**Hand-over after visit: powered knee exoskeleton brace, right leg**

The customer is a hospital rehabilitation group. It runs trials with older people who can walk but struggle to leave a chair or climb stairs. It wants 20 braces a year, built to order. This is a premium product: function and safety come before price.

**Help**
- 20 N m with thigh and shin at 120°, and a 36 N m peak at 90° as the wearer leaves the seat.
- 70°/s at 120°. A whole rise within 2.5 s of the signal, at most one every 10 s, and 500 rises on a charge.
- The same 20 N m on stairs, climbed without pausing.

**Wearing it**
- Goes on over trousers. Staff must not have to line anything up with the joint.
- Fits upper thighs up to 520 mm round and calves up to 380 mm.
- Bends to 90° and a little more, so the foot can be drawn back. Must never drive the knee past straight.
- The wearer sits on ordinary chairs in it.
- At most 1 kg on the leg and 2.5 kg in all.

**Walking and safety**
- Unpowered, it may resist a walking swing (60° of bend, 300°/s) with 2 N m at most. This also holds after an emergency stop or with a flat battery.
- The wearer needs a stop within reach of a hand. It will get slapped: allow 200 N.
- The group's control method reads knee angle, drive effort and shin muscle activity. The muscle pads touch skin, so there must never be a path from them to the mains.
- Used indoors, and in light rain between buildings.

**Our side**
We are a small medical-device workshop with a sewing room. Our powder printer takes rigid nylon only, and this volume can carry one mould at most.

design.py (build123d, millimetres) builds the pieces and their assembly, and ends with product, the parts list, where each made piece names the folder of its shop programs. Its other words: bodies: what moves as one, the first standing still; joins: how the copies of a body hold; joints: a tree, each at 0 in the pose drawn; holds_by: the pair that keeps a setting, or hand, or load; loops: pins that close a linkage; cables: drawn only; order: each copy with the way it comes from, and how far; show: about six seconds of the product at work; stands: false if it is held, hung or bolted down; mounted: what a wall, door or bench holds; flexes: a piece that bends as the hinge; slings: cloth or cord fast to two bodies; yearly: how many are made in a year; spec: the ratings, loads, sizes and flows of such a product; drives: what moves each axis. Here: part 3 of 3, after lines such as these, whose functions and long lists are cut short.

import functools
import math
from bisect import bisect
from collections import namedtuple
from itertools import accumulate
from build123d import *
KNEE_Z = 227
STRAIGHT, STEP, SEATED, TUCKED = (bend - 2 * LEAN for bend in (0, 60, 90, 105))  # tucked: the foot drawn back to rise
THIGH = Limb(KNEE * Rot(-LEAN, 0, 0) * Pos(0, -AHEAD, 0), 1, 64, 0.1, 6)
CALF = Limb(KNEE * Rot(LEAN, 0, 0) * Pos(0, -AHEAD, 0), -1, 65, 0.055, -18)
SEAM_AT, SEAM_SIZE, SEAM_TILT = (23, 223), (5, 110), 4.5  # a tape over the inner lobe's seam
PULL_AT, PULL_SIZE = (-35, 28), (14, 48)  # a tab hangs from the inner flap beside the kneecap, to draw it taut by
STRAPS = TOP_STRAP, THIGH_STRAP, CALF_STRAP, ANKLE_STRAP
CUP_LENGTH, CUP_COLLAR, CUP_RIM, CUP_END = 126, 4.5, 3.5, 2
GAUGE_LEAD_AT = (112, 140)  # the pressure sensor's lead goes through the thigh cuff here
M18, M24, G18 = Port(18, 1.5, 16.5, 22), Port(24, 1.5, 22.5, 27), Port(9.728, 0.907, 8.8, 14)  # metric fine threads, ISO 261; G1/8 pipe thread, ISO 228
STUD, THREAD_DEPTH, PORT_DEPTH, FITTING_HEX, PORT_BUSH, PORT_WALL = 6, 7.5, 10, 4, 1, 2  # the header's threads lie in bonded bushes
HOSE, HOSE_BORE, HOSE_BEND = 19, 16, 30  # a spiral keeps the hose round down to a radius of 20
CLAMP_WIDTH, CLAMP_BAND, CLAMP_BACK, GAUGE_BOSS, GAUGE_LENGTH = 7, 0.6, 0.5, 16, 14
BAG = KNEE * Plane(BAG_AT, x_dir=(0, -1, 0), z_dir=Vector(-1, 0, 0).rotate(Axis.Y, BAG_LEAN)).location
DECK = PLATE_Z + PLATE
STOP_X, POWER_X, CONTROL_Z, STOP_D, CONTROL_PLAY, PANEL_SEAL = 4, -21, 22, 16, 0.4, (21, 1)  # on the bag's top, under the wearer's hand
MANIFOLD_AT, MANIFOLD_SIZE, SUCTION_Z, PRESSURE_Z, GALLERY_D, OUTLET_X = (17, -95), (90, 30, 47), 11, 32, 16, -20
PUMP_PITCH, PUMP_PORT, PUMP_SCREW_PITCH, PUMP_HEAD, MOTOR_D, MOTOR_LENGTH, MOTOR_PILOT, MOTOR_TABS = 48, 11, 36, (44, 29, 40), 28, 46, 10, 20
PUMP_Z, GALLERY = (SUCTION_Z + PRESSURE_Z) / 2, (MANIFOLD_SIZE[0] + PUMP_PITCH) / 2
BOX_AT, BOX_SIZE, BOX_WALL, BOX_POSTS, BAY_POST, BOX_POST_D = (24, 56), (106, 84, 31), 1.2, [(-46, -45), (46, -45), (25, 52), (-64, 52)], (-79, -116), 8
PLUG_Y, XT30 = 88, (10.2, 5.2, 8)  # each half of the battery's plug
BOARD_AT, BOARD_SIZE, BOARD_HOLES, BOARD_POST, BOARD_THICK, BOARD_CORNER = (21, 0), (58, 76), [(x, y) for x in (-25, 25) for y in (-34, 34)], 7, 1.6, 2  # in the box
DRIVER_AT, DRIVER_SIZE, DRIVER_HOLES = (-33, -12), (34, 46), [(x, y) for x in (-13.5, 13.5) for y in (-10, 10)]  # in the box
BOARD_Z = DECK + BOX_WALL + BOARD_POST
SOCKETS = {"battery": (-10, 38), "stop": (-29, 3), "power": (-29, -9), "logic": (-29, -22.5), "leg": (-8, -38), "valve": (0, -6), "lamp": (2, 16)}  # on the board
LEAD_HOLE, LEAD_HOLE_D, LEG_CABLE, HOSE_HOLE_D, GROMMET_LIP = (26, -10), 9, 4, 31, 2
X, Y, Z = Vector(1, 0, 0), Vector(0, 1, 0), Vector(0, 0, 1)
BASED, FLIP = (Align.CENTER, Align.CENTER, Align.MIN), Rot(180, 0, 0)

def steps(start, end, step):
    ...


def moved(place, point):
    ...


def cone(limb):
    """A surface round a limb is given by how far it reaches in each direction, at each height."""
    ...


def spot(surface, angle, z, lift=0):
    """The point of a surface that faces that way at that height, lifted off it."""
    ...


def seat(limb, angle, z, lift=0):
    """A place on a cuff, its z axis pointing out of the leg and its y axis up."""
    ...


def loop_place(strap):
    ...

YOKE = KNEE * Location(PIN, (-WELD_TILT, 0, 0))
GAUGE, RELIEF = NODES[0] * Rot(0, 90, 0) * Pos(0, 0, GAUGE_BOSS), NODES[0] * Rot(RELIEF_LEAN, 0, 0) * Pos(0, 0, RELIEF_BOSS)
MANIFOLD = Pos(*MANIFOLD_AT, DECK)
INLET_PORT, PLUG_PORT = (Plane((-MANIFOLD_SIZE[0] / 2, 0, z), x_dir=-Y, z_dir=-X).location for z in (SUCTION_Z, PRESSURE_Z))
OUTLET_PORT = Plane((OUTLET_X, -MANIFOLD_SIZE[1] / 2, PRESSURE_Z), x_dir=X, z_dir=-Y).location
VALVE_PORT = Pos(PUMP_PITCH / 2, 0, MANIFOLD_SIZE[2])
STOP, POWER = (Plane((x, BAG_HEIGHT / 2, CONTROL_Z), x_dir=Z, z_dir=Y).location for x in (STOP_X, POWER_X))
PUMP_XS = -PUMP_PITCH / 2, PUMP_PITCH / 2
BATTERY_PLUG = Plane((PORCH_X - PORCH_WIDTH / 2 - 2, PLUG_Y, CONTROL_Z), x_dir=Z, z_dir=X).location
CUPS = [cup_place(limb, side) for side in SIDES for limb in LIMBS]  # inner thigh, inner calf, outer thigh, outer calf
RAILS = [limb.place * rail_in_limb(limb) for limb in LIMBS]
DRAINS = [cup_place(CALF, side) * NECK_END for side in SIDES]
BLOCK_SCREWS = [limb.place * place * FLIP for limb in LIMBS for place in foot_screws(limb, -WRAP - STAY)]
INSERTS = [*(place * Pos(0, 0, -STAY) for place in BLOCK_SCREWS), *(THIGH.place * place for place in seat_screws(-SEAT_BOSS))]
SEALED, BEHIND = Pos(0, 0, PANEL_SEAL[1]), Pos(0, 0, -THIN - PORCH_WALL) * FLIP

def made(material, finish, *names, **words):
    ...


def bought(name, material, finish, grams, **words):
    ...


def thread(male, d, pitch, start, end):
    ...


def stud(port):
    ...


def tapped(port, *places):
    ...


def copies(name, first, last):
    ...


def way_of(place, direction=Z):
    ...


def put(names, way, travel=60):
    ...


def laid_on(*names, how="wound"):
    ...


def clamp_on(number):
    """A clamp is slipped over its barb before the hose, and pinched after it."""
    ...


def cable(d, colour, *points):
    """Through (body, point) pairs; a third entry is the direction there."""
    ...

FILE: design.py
def twin(d, apart, *points):
    """A red and a black core in the bag, side by side along apart."""
    return [cable(d, colour, *((body, at + Vector(way_of(BAG, apart)) * (side * d / 2), *way) for body, at, *way in points)) for colour, side in (("red", 1), ("black", -1))]


def in_bag(x, y, z, way=None):
    return ("thigh", moved(BAG, (x, y, z)), *([Vector(way_of(BAG, way))] if way else []))


def on_leg(limb, angle, z, lift):
    return "thigh" if limb is THIGH else "shin", moved(limb.place, spot(cone(limb), angle, z, lift))


def at_socket(name, z, way, depth=0):
    return in_bag(*(BOX_AT[k] + BOARD_AT[k] + SOCKETS[name][k] + tuple(way)[k] * depth for k in (0, 1)), BOARD_Z + BOARD_THICK + z, way)


def at_driver(x, y, z, way):
    return in_bag(BOX_AT[0] + DRIVER_AT[0] + x, BOX_AT[1] + DRIVER_AT[1] + y, BOARD_Z + BOARD_THICK + z, way)


def motor_lead(k, tab_x):
    """From the driver's k-th terminal, out by its notch, and across to a motor's tab."""
    terminal, level = 3.5 * (k - 1.5), 21 + 2 * k
    x = BOX_AT[0] + DRIVER_AT[0] + terminal
    across = [in_bag(x + 7, 5, level, X), in_bag(tab_x - 7, 5, level, X)] if k > 1 else []
    return cable(1.6, ("red", "black")[k % 2], at_driver(terminal, -22.5, 4.5, -Y), in_bag(x, 12, 20.5, -Y), *across, in_bag(tab_x, -2, DECK + PUMP_Z, -Y))


def sensor_lead(colour, down):
    """Down the inside of the thigh cuff, across the knee on its axis, and along the edge of the knee opening."""
    return cable(1.8, colour, on_leg(THIGH, 288 - down, 119, -8), on_leg(THIGH, 275 - down, 78, -8), on_leg(THIGH, 258 - down, 32, -6), on_leg(THIGH, 255 - down, 10, -6), on_leg(CALF, 260 - down / 2, 2 - down, -6),
                 on_leg(CALF, 271, 6.5 - down / 2, -3 - down / 4), on_leg(CALF, 286, 11 - down / 2, -2),
                 on_leg(CALF, 304, 16 - down, -1.5), on_leg(CALF, 319 - down, 8 - down, -1.5), on_leg(CALF, 332 - down, -15, -2), on_leg(CALF, 340 - down / 2, -28 - down, -1.8), on_leg(CALF, 349, -32 - down, -2))


BLACK, GREY, PALE, NYLON_BLACK = "#1a191e fabric", "#37343e fabric", "#524d5a fabric", "#222226 plastic"
M16_MALE = [thread(True, STOP_D, 1, (0, 0, 0), (0, 0, -12))]
ZIP = "coil zip no. 5 with slider"
PUMP = "reversible dry-running rotary vane air pump with motor 12 V 45 W, 19 L/min at 0.6 bar, up to 0.67 bar, 25% duty, face mounted"
COUPLING = "straight-through twist coupling for air, 14 mm full bore, M24x1.5 with sealing ring to a swivelling bend with 16 mm hose barb"
BATTERY_PAIR = "XT30 plug and socket, 15 A"
OUT, UP = way_of(BAG), way_of(BAG, Y)
IN, DOWN, REAR = way_of(BAG, -Z), way_of(BAG, -Y), way_of(BAG, -X)
BLOCKS = ["Inner thigh block-1", "Inner calf block-1", "Outer thigh block-1", "Outer calf block-1"]
BLOCK_INSERTS = [(1, 2, 3, 13), (7, 8, 9), (4, 5, 6, 14), (10, 11, 12)]
STRAP_NAMES = ["Top strap-1", "Thigh strap-1", "Calf strap-1", "Ankle strap-1"]
TAB_NAMES = ["Top tab-1", "Thigh tab-1", "Calf tab-1", "Ankle tab-1"]
ACROSS = ["Knee panel-1", "Bend sensor-1", "Side tie-1", "Side tie-2"]
CLAMPED = [("Actuator cup-1", "Header-1"), ("Actuator cup-2", "Drain fitting-1"), ("Actuator cup-3", "Header-1"), ("Actuator cup-4", "Drain fitting-2"),
           ("Leg hose-1", "Header-1"), ("Leg hose-1", "Coupling insert-1")]  # hose and barb under each clamp
BAG_SEAMS = [("Gusset-1", "Back panel-1", "Bag zip-1", "Shoulder strap-1", "Shoulder tab-1", "Lid hinge-1", "Lid stay-1"), ("Lid wall-1", "Bag zip-1", "Bag lid-1", "Lid hinge-1", "Lid piping-1"),
             ("Bag lid-1", "Pouch facing-1", "Lid stay-1"), ("Pouch wall-1", "Pouch facing-1", "Pouch zip-1", "Pouch piping-1"), ("Pouch rim-1", "Pouch zip-1", "Pouch lid-1", "Pouch piping-2")]  # a piece, and what is sewn to it

product = {
    "name": "Soft pneumatic knee exoskeleton brace with hip bag",
    "yearly": 20,
    "pieces": {
        **made("fabric", BLACK, "Thigh cuff", "Calf cuff", "Shoulder strap", "Shoulder tab", "Thigh pocket", "Calf pocket"),
        **made("fabric", "#24232a fabric", "Thigh binding", "Calf binding", "Opening binding", "Lobe seam", "Side tie", "Hoop",
               "Battery strap", "Lid hinge", "Lid stay"),
        **made("fabric", "#24232a fabric", "Base strap"),  # black aramid webbing: polyester would stretch past the straight leg
        **made("fabric", BLACK, "Lid piping", "Pouch piping"),
        **made("fabric", "#29272f fabric", "Top tab", "Thigh tab", "Calf tab", "Ankle tab", "Pull tab"),
        **made("fabric", GREY, "Top strap", "Thigh strap", "Calf strap", "Ankle strap"),
        **made("fabric", PALE, "Thigh strip", "Calf strip", "Hook patch"),
        **made("fabric", BLACK, "Outer band"),  # elastic: it gives 35% at the tucked knee
        **made("fabric", "#121014 plastic", "Knee panel"),  # a polyurethane-coated stretch knit, sewn along its top and hem to the inner flaps only: it gives 85%
        **made("fabric", "#222128 fabric", "Back panel", "Gusset", "Lid wall", "Bag lid", "Pouch facing", "Pouch wall", "Pouch rim", "Pouch lid"),
        **made("foam", "#303034 foam", "Thigh pad", "Calf pad", "Seat pad", "Back pad", "Hip pad"),
        **made("TPU", "#1c1b20 rubber", "Actuator cup"),
        **made("PA12", NYLON_BLACK, "Inner thigh block", "Outer thigh block", "Inner calf block", "Outer calf block", "Thigh stay", "Calf stay", "Knuckle", "Header"),
        **made("aluminium 7075-T6", "black anodised aluminium", "Yoke"),
        **made("aluminium 7075-T6", "black paint", "Slide"),
        **made("PA12", "grey plastic", "Box", "Box lid", "Saddle"),
        **made("aluminium 5052-H32", "aluminium", "Plate"),
        **made("FR4", "green plastic", "Controller board"),
        **made("ABS", "white plastic", "Manifold", threads=tapped(M18, INLET_PORT, PLUG_PORT) + tapped(M24, OUTLET_PORT, VALVE_PORT)),
        "Strap loop": bought("welded loop of 3 mm steel wire for 38 mm webbing, black", "stainless steel 304", "black paint", 6.8),
        "Strap slide": bought("acetal three-bar slide for 25 mm webbing", "acetal (POM)", "black plastic", 1.5),
        "Shoulder ring": bought("welded loop of 3 mm steel wire for 25 mm webbing, black", "stainless steel 304", "black paint", 5.1),
        "Bend sensor": bought("soft strain-type bend sensor, 85 mm, 200% stretch, analogue", "silicone", "#3a383e rubber", 2),  # stretched to 93 at the straight knee, 225 at the tucked one
        "Lead splitter": bought("flat soft sensor lead splitter with keyed 8-pin plug", "silicone", "black rubber", 2),
        "Electrode": bought("EMG gel electrode, three contacts", "foam", "#b8bcc0 foam", 2),
        "Drain fitting": bought("hose barb 16 mm to G1/8 female", "PP", "black plastic", 2.4, threads=tapped(G18, FLIP * Pos(0, 0, FITTING_HEX))),
        "Drain screw": bought("G1/8 drain plug with sealing ring", "PP", "black plastic", 1, threads=stud(G18)),
        "Relief bush": bought("bond-in threaded bush M18x1.5, anodised", "aluminium 6061-T6", "aluminium", 1.6, threads=tapped(M18, Pos())),
        "Sensor bush": bought("bond-in threaded bush G1/8, anodised", "aluminium 6061-T6", "aluminium", 0.8, threads=tapped(G18, Pos())),
        "Gallery plug": bought("M18x1.5 blanking plug with sealing ring", "PA6", "black plastic", 2.2, threads=stud(M18)),
        "Air filter": bought("breather filter and silencer M18x1.5 with sealing ring, porous polyethylene, 190 L/min at 25 mbar", "HDPE", "white plastic", 3.5, threads=stud(M18)),
        "Coupling body": bought(COUPLING, "acetal (POM)", "black plastic", 17, threads=stud(M24)),
        "Coupling insert": bought(COUPLING, "acetal (POM)", "black plastic", 19),
        "Hose clamp": bought("stepless ear clamp 16.6 to 19.8 mm", "stainless steel 304", "stainless steel", 2.4),
        "Leg hose": bought("polyurethane spiral hose 19 x 1.5 for air, 3 bar, with a braided cover", "TPU", BLACK, 43, tube=HOSE),
        "Dump valve": bought("solenoid relief cartridge valve M24x1.5 for air, normally open, 14 mm seat, holds 0.9 bar at most, 12 V 4 W", "PPS-GF40", "black plastic", 85, threads=stud(M24)),
        "Relief valve": bought("safety valve M18x1.5 for air with lifting knob and sealing ring, 12 mm seat, set to 1.2 bar, 500 L/min at 1.4", "acetal (POM)", "black plastic", 12, threads=stud(M18)),
        "Bag zip": bought(ZIP, "fabric", "#111114 fabric", 14),
        "Pouch zip": bought(ZIP, "fabric", "#111114 fabric", 9),
        "Zip slider": bought(ZIP, "zinc", "#77777c paint", 2),
        "Hose grommet": bought("rubber grommet 28 x 31", "rubber EPDM", "black rubber", 1.5),
        "Vent grommet": bought("rubber vent grommet 28 x 31 with grille", "rubber EPDM", "black rubber", 1.8),
        "Drain": bought("rubber sleeve grommet 4 x 8", "rubber EPDM", "black rubber", 0.6),
        "Lead grommet": bought("rubber grommet 4 x 9", "rubber EPDM", "black rubber", 0.5),
        "Motor bush": bought("rubber bush 27.5 x 32 x 10", "rubber NR", "black rubber", 2),
        "Pump head": bought(PUMP, "PPS-GF40", "#d8d4c8 plastic", 70),
        "Pump motor": bought(PUMP, "steel DC01", "zinc steel", 92),
        "Pressure sensor": bought("pressure sensor 0 to 1.6 bar for air, 5 V, G1/8 with sealing ring", "stainless steel 304", "black paint", 12, threads=stud(G18)),
        "Motor driver": bought("dual H-bridge motor driver 12 V, 5 A a channel, current limit 4.5 A", "FR4", "#1f4fa0 plastic", 16),
        "Battery": bought("sealed lithium polymer pack 3S 11.1 V 4000 mAh with balancing protection board and its thermistor, one XT30 lead", "PVC", "#2a56b0 plastic", 290),
        "Stop button": bought("latching mushroom stop switch 16 mm, 24 V 10 A, IP65", "PC", "red plastic", 14, threads=M16_MALE),
        "Power switch": bought("two-pole latching push switch 16 mm with ring lamp, 24 V 10 A, IP65", "PC", "black plastic", 8, threads=M16_MALE),
        "Panel seal": bought("sealing washer 16 x 21 x 1.2", "rubber EPDM", "black rubber", 0.2),
        "Battery socket": bought(BATTERY_PAIR, "PA6", "yellow plastic", 0.8),
        "Battery plug": bought(BATTERY_PAIR, "PA6", "yellow plastic", 0.8),
        "Stop nut": bought("lock nut M16x1, nylon", "PA6", "black plastic", 0.6, threads=[thread(False, STOP_D, 1, (0, 0, 0), (0, 0, 3))]),
        "Spacer": bought("nylon spacer 8 x 4.3 x 4", "PA6", "white plastic", 0.2),
        "Cable tie": bought("cable tie 2.5 mm", "PA6", "black plastic", 0.1),
        "Insert": {"bought": "INSERT M4x6"},
        "Washer": {"bought": "ISO7089 M4"},
        "Block screw": {"bought": "ISO10642 M4x12"},  # set with thread locker
        "Header screw": {"bought": "ISO10642 M4x10"},
        "Yoke pin": {"bought": "ISO2338 5x24"},
        "Bag screw": {"bought": "ISO7380 M4x14"},
        "Bag nut": {"bought": "ISO10511 M4"},
        "Manifold screw": {"bought": "ISO7380 M3x8"},
        "Pump screw": {"bought": "ISO4762 M3x35"},
        "Tapping screw": {"bought": "TAPPING 2.9x9.5"},
        "O-ring": {"bought": "ORING 12x1.5", "material": "rubber EPDM"},
        "Valve seal": {"bought": "ORING 16x1.5", "material": "rubber EPDM"},
    },
    "bodies": {
        "thigh": ["Thigh cuff-1"],
        "shin": ["Calf cuff-1", "Calf binding-1", "Opening binding-1", "Calf strip-1", *STRAP_NAMES[2:], *TAB_NAMES[2:], "Strap loop-3", "Strap loop-4", "Calf stay-1", "Calf pad-1", "Electrode-1",
                 *BLOCKS[1::2], "Calf pocket-1", *copies("Drain fitting", 1, 2), *copies("Drain screw", 1, 2), *copies("Insert", 7, 12), *copies("Block screw", 7, 12),
                 "Side tie-2", "Hose clamp-2", "Hose clamp-4"],
        "thigh slide": ["Slide-1", "Yoke pin-1"],
        "calf slide": ["Slide-2"],
        "yoke": ["Yoke-1", "Knuckle-1", *copies("Actuator cup", 1, 4), *copies("Hoop", 1, 4), *copies("Base strap", 1, 2)],
    },

    "joins": [
        *([name, "Thigh cuff-1", "sew"] for name in ("Thigh binding-1", "Thigh strip-1", "Hook patch-1", "Lobe seam-1", "Pull tab-1", *STRAP_NAMES[:2], *TAB_NAMES[:2], "Lead splitter-1", "Thigh pocket-1", *ACROSS)),
        *([name, "Calf cuff-1", "sew"] for name in ("Calf binding-1", "Opening binding-1", "Calf strip-1", *STRAP_NAMES[2:], *TAB_NAMES[2:], "Calf pocket-1", *ACROSS)),
        ["Outer band-1", "Hook patch-1", "sew"], ["Outer band-1", "Calf strip-1", "sew"],  # hook and loop, peeled off to open the wrap
        *([f"Strap loop-{k + 1}", name, "tie"] for k, name in enumerate(TAB_NAMES)),  # the tab is folded through the loop and bar-tacked
        ["Strap slide-1", "Shoulder strap-1", "tie"], ["Shoulder ring-1", "Shoulder tab-1", "tie"],
        ["Actuator cup-1", "Actuator cup-2", "weld"], ["Actuator cup-3", "Actuator cup-4", "weld"],
        *([f"Actuator cup-{k + 1}", name, "snap"] for k, name in enumerate(BLOCKS)),
        *([f"Actuator cup-{k}", "Yoke-1", "snap"] for k in (1, 3)),  # the soft flange is buttoned through like a grommet
        *([f"Base strap-{k // 2 + 1}", name, "tie"] for k, name in enumerate(BLOCKS)),
        *([f"Hoop-{k + 1}", f"Base strap-{k // 2 + 1}", "sew"] for k in range(4)), ["Knuckle-1", "Yoke-1", "snap"], *([name, "Back panel-1", "glue"] for name in copies("Hip pad", 1, 2)),
        *([f"Insert-{n}", name, "press"] for name, numbers in zip(BLOCKS, BLOCK_INSERTS) for n in numbers),  # knurled, and melted in with an iron
        *([f"{limb} {layer}-1", f"{limb} stay-1", "glue"] for limb in ("Thigh", "Calf") for layer in ("cuff", "pad")), ["Battery socket-1", "Box-1", "glue"],
        *([name, "Header-1", "glue"] for name in ("Seat pad-1", "Relief bush-1", "Sensor bush-1")),
        ["Electrode-1", "Calf cuff-1", "glue"],  # parked there; in use its gel holds it on the shin's skin
        *(join for k, (tube, spigot) in enumerate(CLAMPED) for join in ([f"Hose clamp-{k + 1}", tube, "crimp"], [tube, spigot, "crimp"])),  # the clamp's ear is pinched shut
        *([name, first, "sew"] for first, *names in BAG_SEAMS for name in names),
        *([f"Motor bush-{k}", "Saddle-1", "press"] for k in (1, 2)),
        ["Vent grommet-1", "Gusset-1", "snap"],  # its lip is buttoned through the hole
    ],
    # The wearer's knee is the bearing, and both side ties turn on its axis. The slides follow it, and the two halves of each actuator keep the yoke at half its angle.
    "joints": [{"name": "knee", "type": "hinge", "on": "thigh", "moves": "shin", "at": [0, 0, KNEE_Z], "axis": [1, 0, 0], "range": [STRAIGHT, TUCKED], "flexes": "Side tie-1"},
               {"name": "thigh slide", "type": "slide", "on": "thigh", "moves": "thigh slide", "at": list(RAILS[0].position), "axis": way_of(RAILS[0], X)},
               {"name": "calf slide", "type": "slide", "on": "shin", "moves": "calf slide", "at": list(RAILS[1].position), "axis": way_of(RAILS[1], X)},
               {"name": "yoke", "type": "hinge", "on": "thigh slide", "moves": "yoke", "at": list(YOKE.position), "axis": [1, 0, 0], "range": [STRAIGHT / 2, TUCKED / 2], "holds_by": "load"}],
    "loops": [{"between": ["calf slide", "thigh slide"], "at": list(YOKE.position), "axis": [1, 0, 0]}],
    "slings": [*([name, "thigh", "shin"] for name in ("Knee panel-1", "Outer band-1", "Bend sensor-1", "Side tie-2", "Base strap-1", "Base strap-2")),
               *([f"{name}-{k + 1}", ("thigh", "shin")[k % 2], "yoke"] for name in ("Hoop", "Actuator cup") for k in range(4))],
    # 2 x 21 cm2 at 0.6 bar on an arm of 124 mm when seated, 78 at 120 degrees and 54 when straight give 31, 20 and 13.5 N m; the folds add 3.6 when seated, and the slides' friction takes 2.
    # The knee moves 4 mL a degree when straight, 5.7 at 120 degrees and 9 when seated. At 0.6 bar the pumps give 100, 70 and 44 degrees a second.
    # They bring the air up to pressure while the wearer leans forward. With the dump valve open the actuators breathe through the air filter, and the leg swings free. One cup is named for the four
    "drives": [{"joint": "knee", "by": ["Inner thigh block-1", "Actuator cup-1"], "rated": 20, "peak": 36, "speed": 70, "brake": False}],
    # Rails: 11.1 V from the battery by its plug, the power switch and the 10 A fuse on the controller board. Behind the stop button it feeds the driver (2 x 4 A at full load, 2 x 4.5 A at most)
    # and the dump valve's coil (0.35 A, by a MOSFET on the board); before it, the step-down converter gives 5 V, 0.5 A to the controller, the driver's logic, the amplifier and the sensors.
    # The controller holds the actuators to 0.6 bar (0.67 for the peak, as the wearer leaves the seat) and the motors to a quarter of the time. Whatever it does, the dump valve lifts at 0.9 bar and the relief valve on the leg at 1.2.
    # The dump valve is open while the leg swings, and after the stop button, a blown fuse or a flat battery. The switch's lamp blinks when the battery runs low.
    # Each pump has a bridge of the driver and a two-core lead. Pressure sensor, bend sensor and electrode go by the splitter and the leg cable to the leg socket.
    # No two JST PH plugs are alike: the lamp's has 2 ways, the dump valve's 3 (the third empty), the driver logic's 6 and the leg cable's 8
    # The battery's only plug is either in the box or in the charger, so no way leads from the mains to the electrodes.
    "cables": [
        # Battery, plug, power switch and board; the switch's lamp.
        *twin(2.2, Z, in_bag(-68, 79.5, CONTROL_Z, Y), in_bag(-58, PLUG_Y, CONTROL_Z, X), in_bag(*moved(BATTERY_PLUG, (0, 0, -XT30[2])), X)),
        *twin(2.2, Z, in_bag(*moved(BATTERY_PLUG, (0, 0, XT30[2])), X), in_bag(POWER_X - 3, 97.5, CONTROL_Z, Y)),
        *twin(2.2, Z, in_bag(POWER_X + 3, 97.5, CONTROL_Z, -Y), in_bag(-7, 84, 28, X), in_bag(7, 84, 30, X), in_bag(17, 95, 29, Y), in_bag(17, 104, 26, Y), in_bag(26, 113, 22, X),
              in_bag(35, 104, 18.6, -Y), at_socket("battery", 2.6, -Y, 6)),
        *twin(1, X, in_bag(POWER_X, 97.5, CONTROL_Z + 4, -Y), in_bag(-5, 80, 33), in_bag(36, 73, 33), at_socket("lamp", 6, -Z)),
        # The stop button; the driver's supply, and a six-way ribbon for its logic; the motors; the dump valve.
        *twin(2.2, Z, at_socket("stop", 4, -X), in_bag(7, 66, 27.5), in_bag(5, 78, 24), in_bag(STOP_X, 93.5, CONTROL_Z, Y)),
        *twin(2.2, Z, at_socket("power", 4, -X), in_bag(8, 55, 22.5, Y), in_bag(8, 68, 22, Y), in_bag(-0.5, 76.5, 19, -X), in_bag(-9, 68, 20.5, -Y), at_driver(0, 22.5, 4.5, -Y)),
        cable(1.2, "grey", at_socket("logic", 3, -X), in_bag(11, 33.5, 25, Z), in_bag(7.5, 39, 31), at_driver(13, 0, 6, -Z)),
        *(motor_lead(k, MANIFOLD_AT[0] + PUMP_XS[k // 2] + (k % 2 - 0.5) * MOTOR_TABS) for k in range(4)),
        *twin(1.2, X, at_socket("valve", 6, Z), in_bag(47, 42, 30, -Y), in_bag(54, 14, 21, -Y), in_bag(49, 8, 30), in_bag(30, 4, 36), in_bag(17, -10, 40, -Y), in_bag(17, -58, 43, -Y),
              in_bag(24, -69, 48), in_bag(36, -72, 58), in_bag(41, -82, 68, -Y)),
        # The leg cable's loop behind the bag is the slack for the seated hip.
        cable(LEG_CABLE, "black", at_socket("leg", 3, -Y), in_bag(35.5, 11, 19, -Y), in_bag(29, -1, 13), in_bag(*LEAD_HOLE, 4, -Z), in_bag(*LEAD_HOLE, -2, -Z), in_bag(12, -12, -16, -X), in_bag(-15, -45, -16, -Y),
              in_bag(18, -78, -18, X), in_bag(42, -102, -20, -Y), on_leg(THIGH, 250, 250, -3), on_leg(THIGH, 255, 215, -6), on_leg(THIGH, 272, 178, -9), on_leg(THIGH, 284, 141, -8)),
        cable(3, "black", ("thigh", moved(THIGH.place * GAUGE, (0, -6, GAUGE_LENGTH - 3))), *(on_leg(THIGH, *GAUGE_LEAD_AT, lift) for lift in (8, -1)),
              *(on_leg(THIGH, angle, GAUGE_LEAD_AT[1], -8) for angle in steps(100, -50, 25)), on_leg(THIGH, -70, 134, -8)),
        sensor_lead("#f0dc50", 2),
        sensor_lead("red", 4),
        cable(2, "grey", on_leg(THIGH, 281, 119, -8), on_leg(THIGH, 264, 70, -9), on_leg(THIGH, 250, 14, -10), on_leg(CALF, 252, -14, -11), on_leg(CALF, 296, -52, -9), on_leg(CALF, 324, -68, -9)),
    ],
    "order": [
        {"group": "pump unit", "steps": [
            {"put": ["Plate-1"]},
            {"group": "pumps", "steps": [
                {"put": ["Manifold-1"]}, put(copies("O-ring", 1, 4), UP), put(["Pump head-1", "Pump motor-1"], UP), put(["Pump head-2", "Pump motor-2"], UP), put(copies("Pump screw", 1, 4), UP, 90),
                {"group": "dump valve", "steps": [{"put": ["Dump valve-1"]}, put("Valve seal-1", IN, 10)]}, put("@dump valve", OUT),
                put("Air filter-1", REAR), put("Gallery plug-1", REAR), put(copies("Motor bush", 1, 2), UP), put("Saddle-1", UP)]},
            put("@pumps", OUT), put(copies("Manifold screw", 1, 2), IN),
            {"group": "control box", "steps": [{"put": ["Box-1"]}, put(["Battery socket-1", "Battery plug-1"], REAR, 20), put(["Controller board-1", "Motor driver-1"], OUT), put(copies("Tapping screw", 8, 15), OUT)]},
            put("@control box", OUT), put(copies("Tapping screw", 1, 7), IN), put("Battery-1", OUT), *laid_on("Battery strap-1", how="threaded")]},
        {"group": "bag", "steps": [
            {"put": ["Back panel-1"]}, put(copies("Hip pad", 1, 2), IN), put("Gusset-1", OUT), put(["Bag zip-1", "Zip slider-1"], OUT), put("Lid hinge-1", DOWN),
            put("Shoulder ring-1", way_of(BAG, X)), *laid_on("Shoulder tab-1", how="threaded"), put("Strap slide-1", way_of(BAG, X)), *laid_on("Shoulder strap-1", how="threaded"),
            put("Lead grommet-1", IN), put(["Hose grommet-1", "Vent grommet-1", "Drain-1"], DOWN),
            put("Back pad-1", OUT, 100), put(copies("Spacer", 1, 4), OUT, 100), {"put": ["@pump unit"], "path": [way_of(BAG, Z * 8), way_of(BAG, Y * -1), way_of(BAG, Z * 100)]},
            *laid_on("Cable tie-1", how="tied"), put(copies("Washer", 1, 4), IN), put(copies("Bag screw", 1, 4), IN), put(copies("Bag nut", 1, 4), OUT, 100),
            put(copies("Panel seal", 1, 2), UP), put(["Stop button-1", "Power switch-1"], UP),
            *({"put": [name], "path": [way_of(BAG, Y * -26), way_of(BAG, Z * 80)]} for name in copies("Stop nut", 1, 2)),
            put("Box lid-1", way_of(BAG, Z - Y * 0.05)), put(copies("Tapping screw", 16, 19), OUT),
            put(["Coupling body-1", "Coupling insert-1"], DOWN), clamp_on(6), {"put": ["Lid stay-1"], "path": [way_of(BAG, X * -3), way_of(BAG, Z * 60)]},
            {"group": "lid", "steps": [
                {"put": ["Bag lid-1"]}, put("Lid wall-1", IN), *(put(name, OUT) for name in ("Lid piping-1", "Pouch facing-1", "Pouch wall-1", "Pouch piping-1")),
                put(["Pouch zip-1", "Zip slider-2"], OUT), *(put(name, OUT) for name in ("Pouch rim-1", "Pouch lid-1", "Pouch piping-2"))]},
            put("@lid", OUT, 80)]},
        *({"group": f"block {k + 1}", "steps": [{"put": [name]}, *(put(f"Insert-{n}", way_of(INSERTS[n - 1])) for n in numbers)]} for k, (name, numbers) in enumerate(zip(BLOCKS, BLOCK_INSERTS))),
        *({"group": f"actuator {k + 1}", "steps": [{"put": [f"Actuator cup-{2 * k + 1}"]}, put(f"Actuator cup-{2 * k + 2}", way_of(YOKE, -Z))]} for k in (0, 1)),
        {"group": "header", "steps": [{"put": ["Header-1"]}, put("Sensor bush-1", X), put("Pressure sensor-1", X),
                                      *(put(name, way_of(THIGH.place * RELIEF)) for name in ("Relief bush-1", "Relief valve-1")), clamp_on(5)]},
        {"group": "drive", "steps": [
            {"put": ["Yoke-1"]}, *(put(f"@actuator {k + 1}", way_of(CUPS[2 * k], -Z), 160) for k in (0, 1)),
            *(put(name, way_of(place), 100) for k, place in enumerate(CUPS) for name in (f"Hoop-{k + 1}", f"@block {k + 1}", f"Hose clamp-{k + 1}")),
            *(put(f"{name}-{k + 1}", way_of(place)) for k, place in enumerate(DRAINS) for name in ("Drain fitting", "Drain screw")), *laid_on(*copies("Base strap", 1, 2), how="threaded"),
            put("@header", way_of(CUPS[0])), put(copies("Header screw", 1, 2), way_of(THIGH.place, Y)), put("Seat pad-1", way_of(THIGH.place, Y))]},
        {"group": "bridge", "steps": [{"put": ["Knuckle-1"]}, *(put(f"Slide-{k + 1}", way_of(place, X)) for k, place in enumerate(RAILS)), put("Yoke pin-1", X)]},
        {"group": "calf", "steps": [{"put": ["Calf cuff-1"]}, *laid_on("Calf binding-1"), put("Opening binding-1", way_of(CALF.place * seat(CALF, 30, 0))), put("Calf strip-1", way_of(CALF.place * seat(CALF, 20, 0))),
                                    put("Calf stay-1", way_of(CALF.place), 200)]},
        {"put": ["Thigh cuff-1"]}, *laid_on("Thigh binding-1"), put("Thigh strip-1", way_of(THIGH.place * seat(THIGH, 35, 0))), put("Hook patch-1", way_of(THIGH.place * seat(THIGH, 345, 0))),
        put("Lobe seam-1", way_of(THIGH.place * seat(THIGH, *SEAM_AT))), put("Pull tab-1", way_of(THIGH.place * seat(THIGH, *PULL_AT))),
        {"put": ["Thigh stay-1"], "path": [way_of(THIGH.place, Y * -18), way_of(THIGH.place, Z * 240)]}, put("Lead splitter-1", way_of(THIGH.place), 200), put("@bridge", way_of(RAILS[0], -X), 100),
        put("Knee panel-1", (0, 0.4, -1), 120), put("@calf", way_of(CALF.place, -Z), 100), *laid_on("Bend sensor-1", how="threaded"), put("Side tie-1", X), put("Side tie-2", -X),
        put("@drive", way_of(YOKE, Y), 120), *(put(f"Block screw-{k + 1}", way_of(place), 20) for k, place in enumerate(BLOCK_SCREWS)),
        put("Thigh pad-1", way_of(THIGH.place, Z - Y * 0.1), 200), put("Calf pad-1", way_of(CALF.place, -Z - Y * 0.2), 140), *laid_on("Thigh pocket-1", "Calf pocket-1"),
        *(step for k, strap in enumerate(STRAPS) for step in (put(f"Strap loop-{k + 1}", way_of(loop_place(strap))), *laid_on(TAB_NAMES[k], STRAP_NAMES[k], how="threaded"))),
        put("Outer band-1", (-1, -1, 0)), put("Electrode-1", way_of(CALF.place, Y * 0.15 - Z), 170), put("@bag", (-1, 0, 1), 200), *laid_on("Leg hose-1", how="threaded"),
    ],
    "show": [{"move": {"knee": bend, "yoke": bend / 2}, "seconds": seconds} for bend, seconds in ((SEATED, 1.2), (STRAIGHT, 2), (STEP, 1), (STRAIGHT, 1.2), (0, 0.6))],
    "stands": False,
    "mounted": ["Thigh cuff-1"],  # on the wearer's thigh; the calf cuff is strapped on too, and the bag hangs from the shoulder
    "spec": {
        "grams": 1400 + 290 + 170,
        "volts": 11.1, "watts": 95, "run_hours": 0.46,
        "flows": [{"of": "air", "bar": 0.6, "in": list(moved(BAG * MANIFOLD * INLET_PORT, (0, 0, FITTING_HEX / 2))), "out": list(moved(CUPS[k], (0, 0, CUP_LENGTH / 2))), "bore": 10} for k in (1, 3)],
        "loads": [{"in": "Actuator cup-1", "bar": 1.5}, {"on": "Stop button-1", "newtons": 200, "way": DOWN, "at": list(moved(BAG * STOP * SEALED, (0, 0, 14)))},
                  *({"on": name, "newtons": 300, "way": way_of(place), "at": list(moved(place, (0, 0, CUP_LENGTH)))} for name, place in zip(BLOCKS, CUPS))],  # the thrust at the proof pressure
    },
}
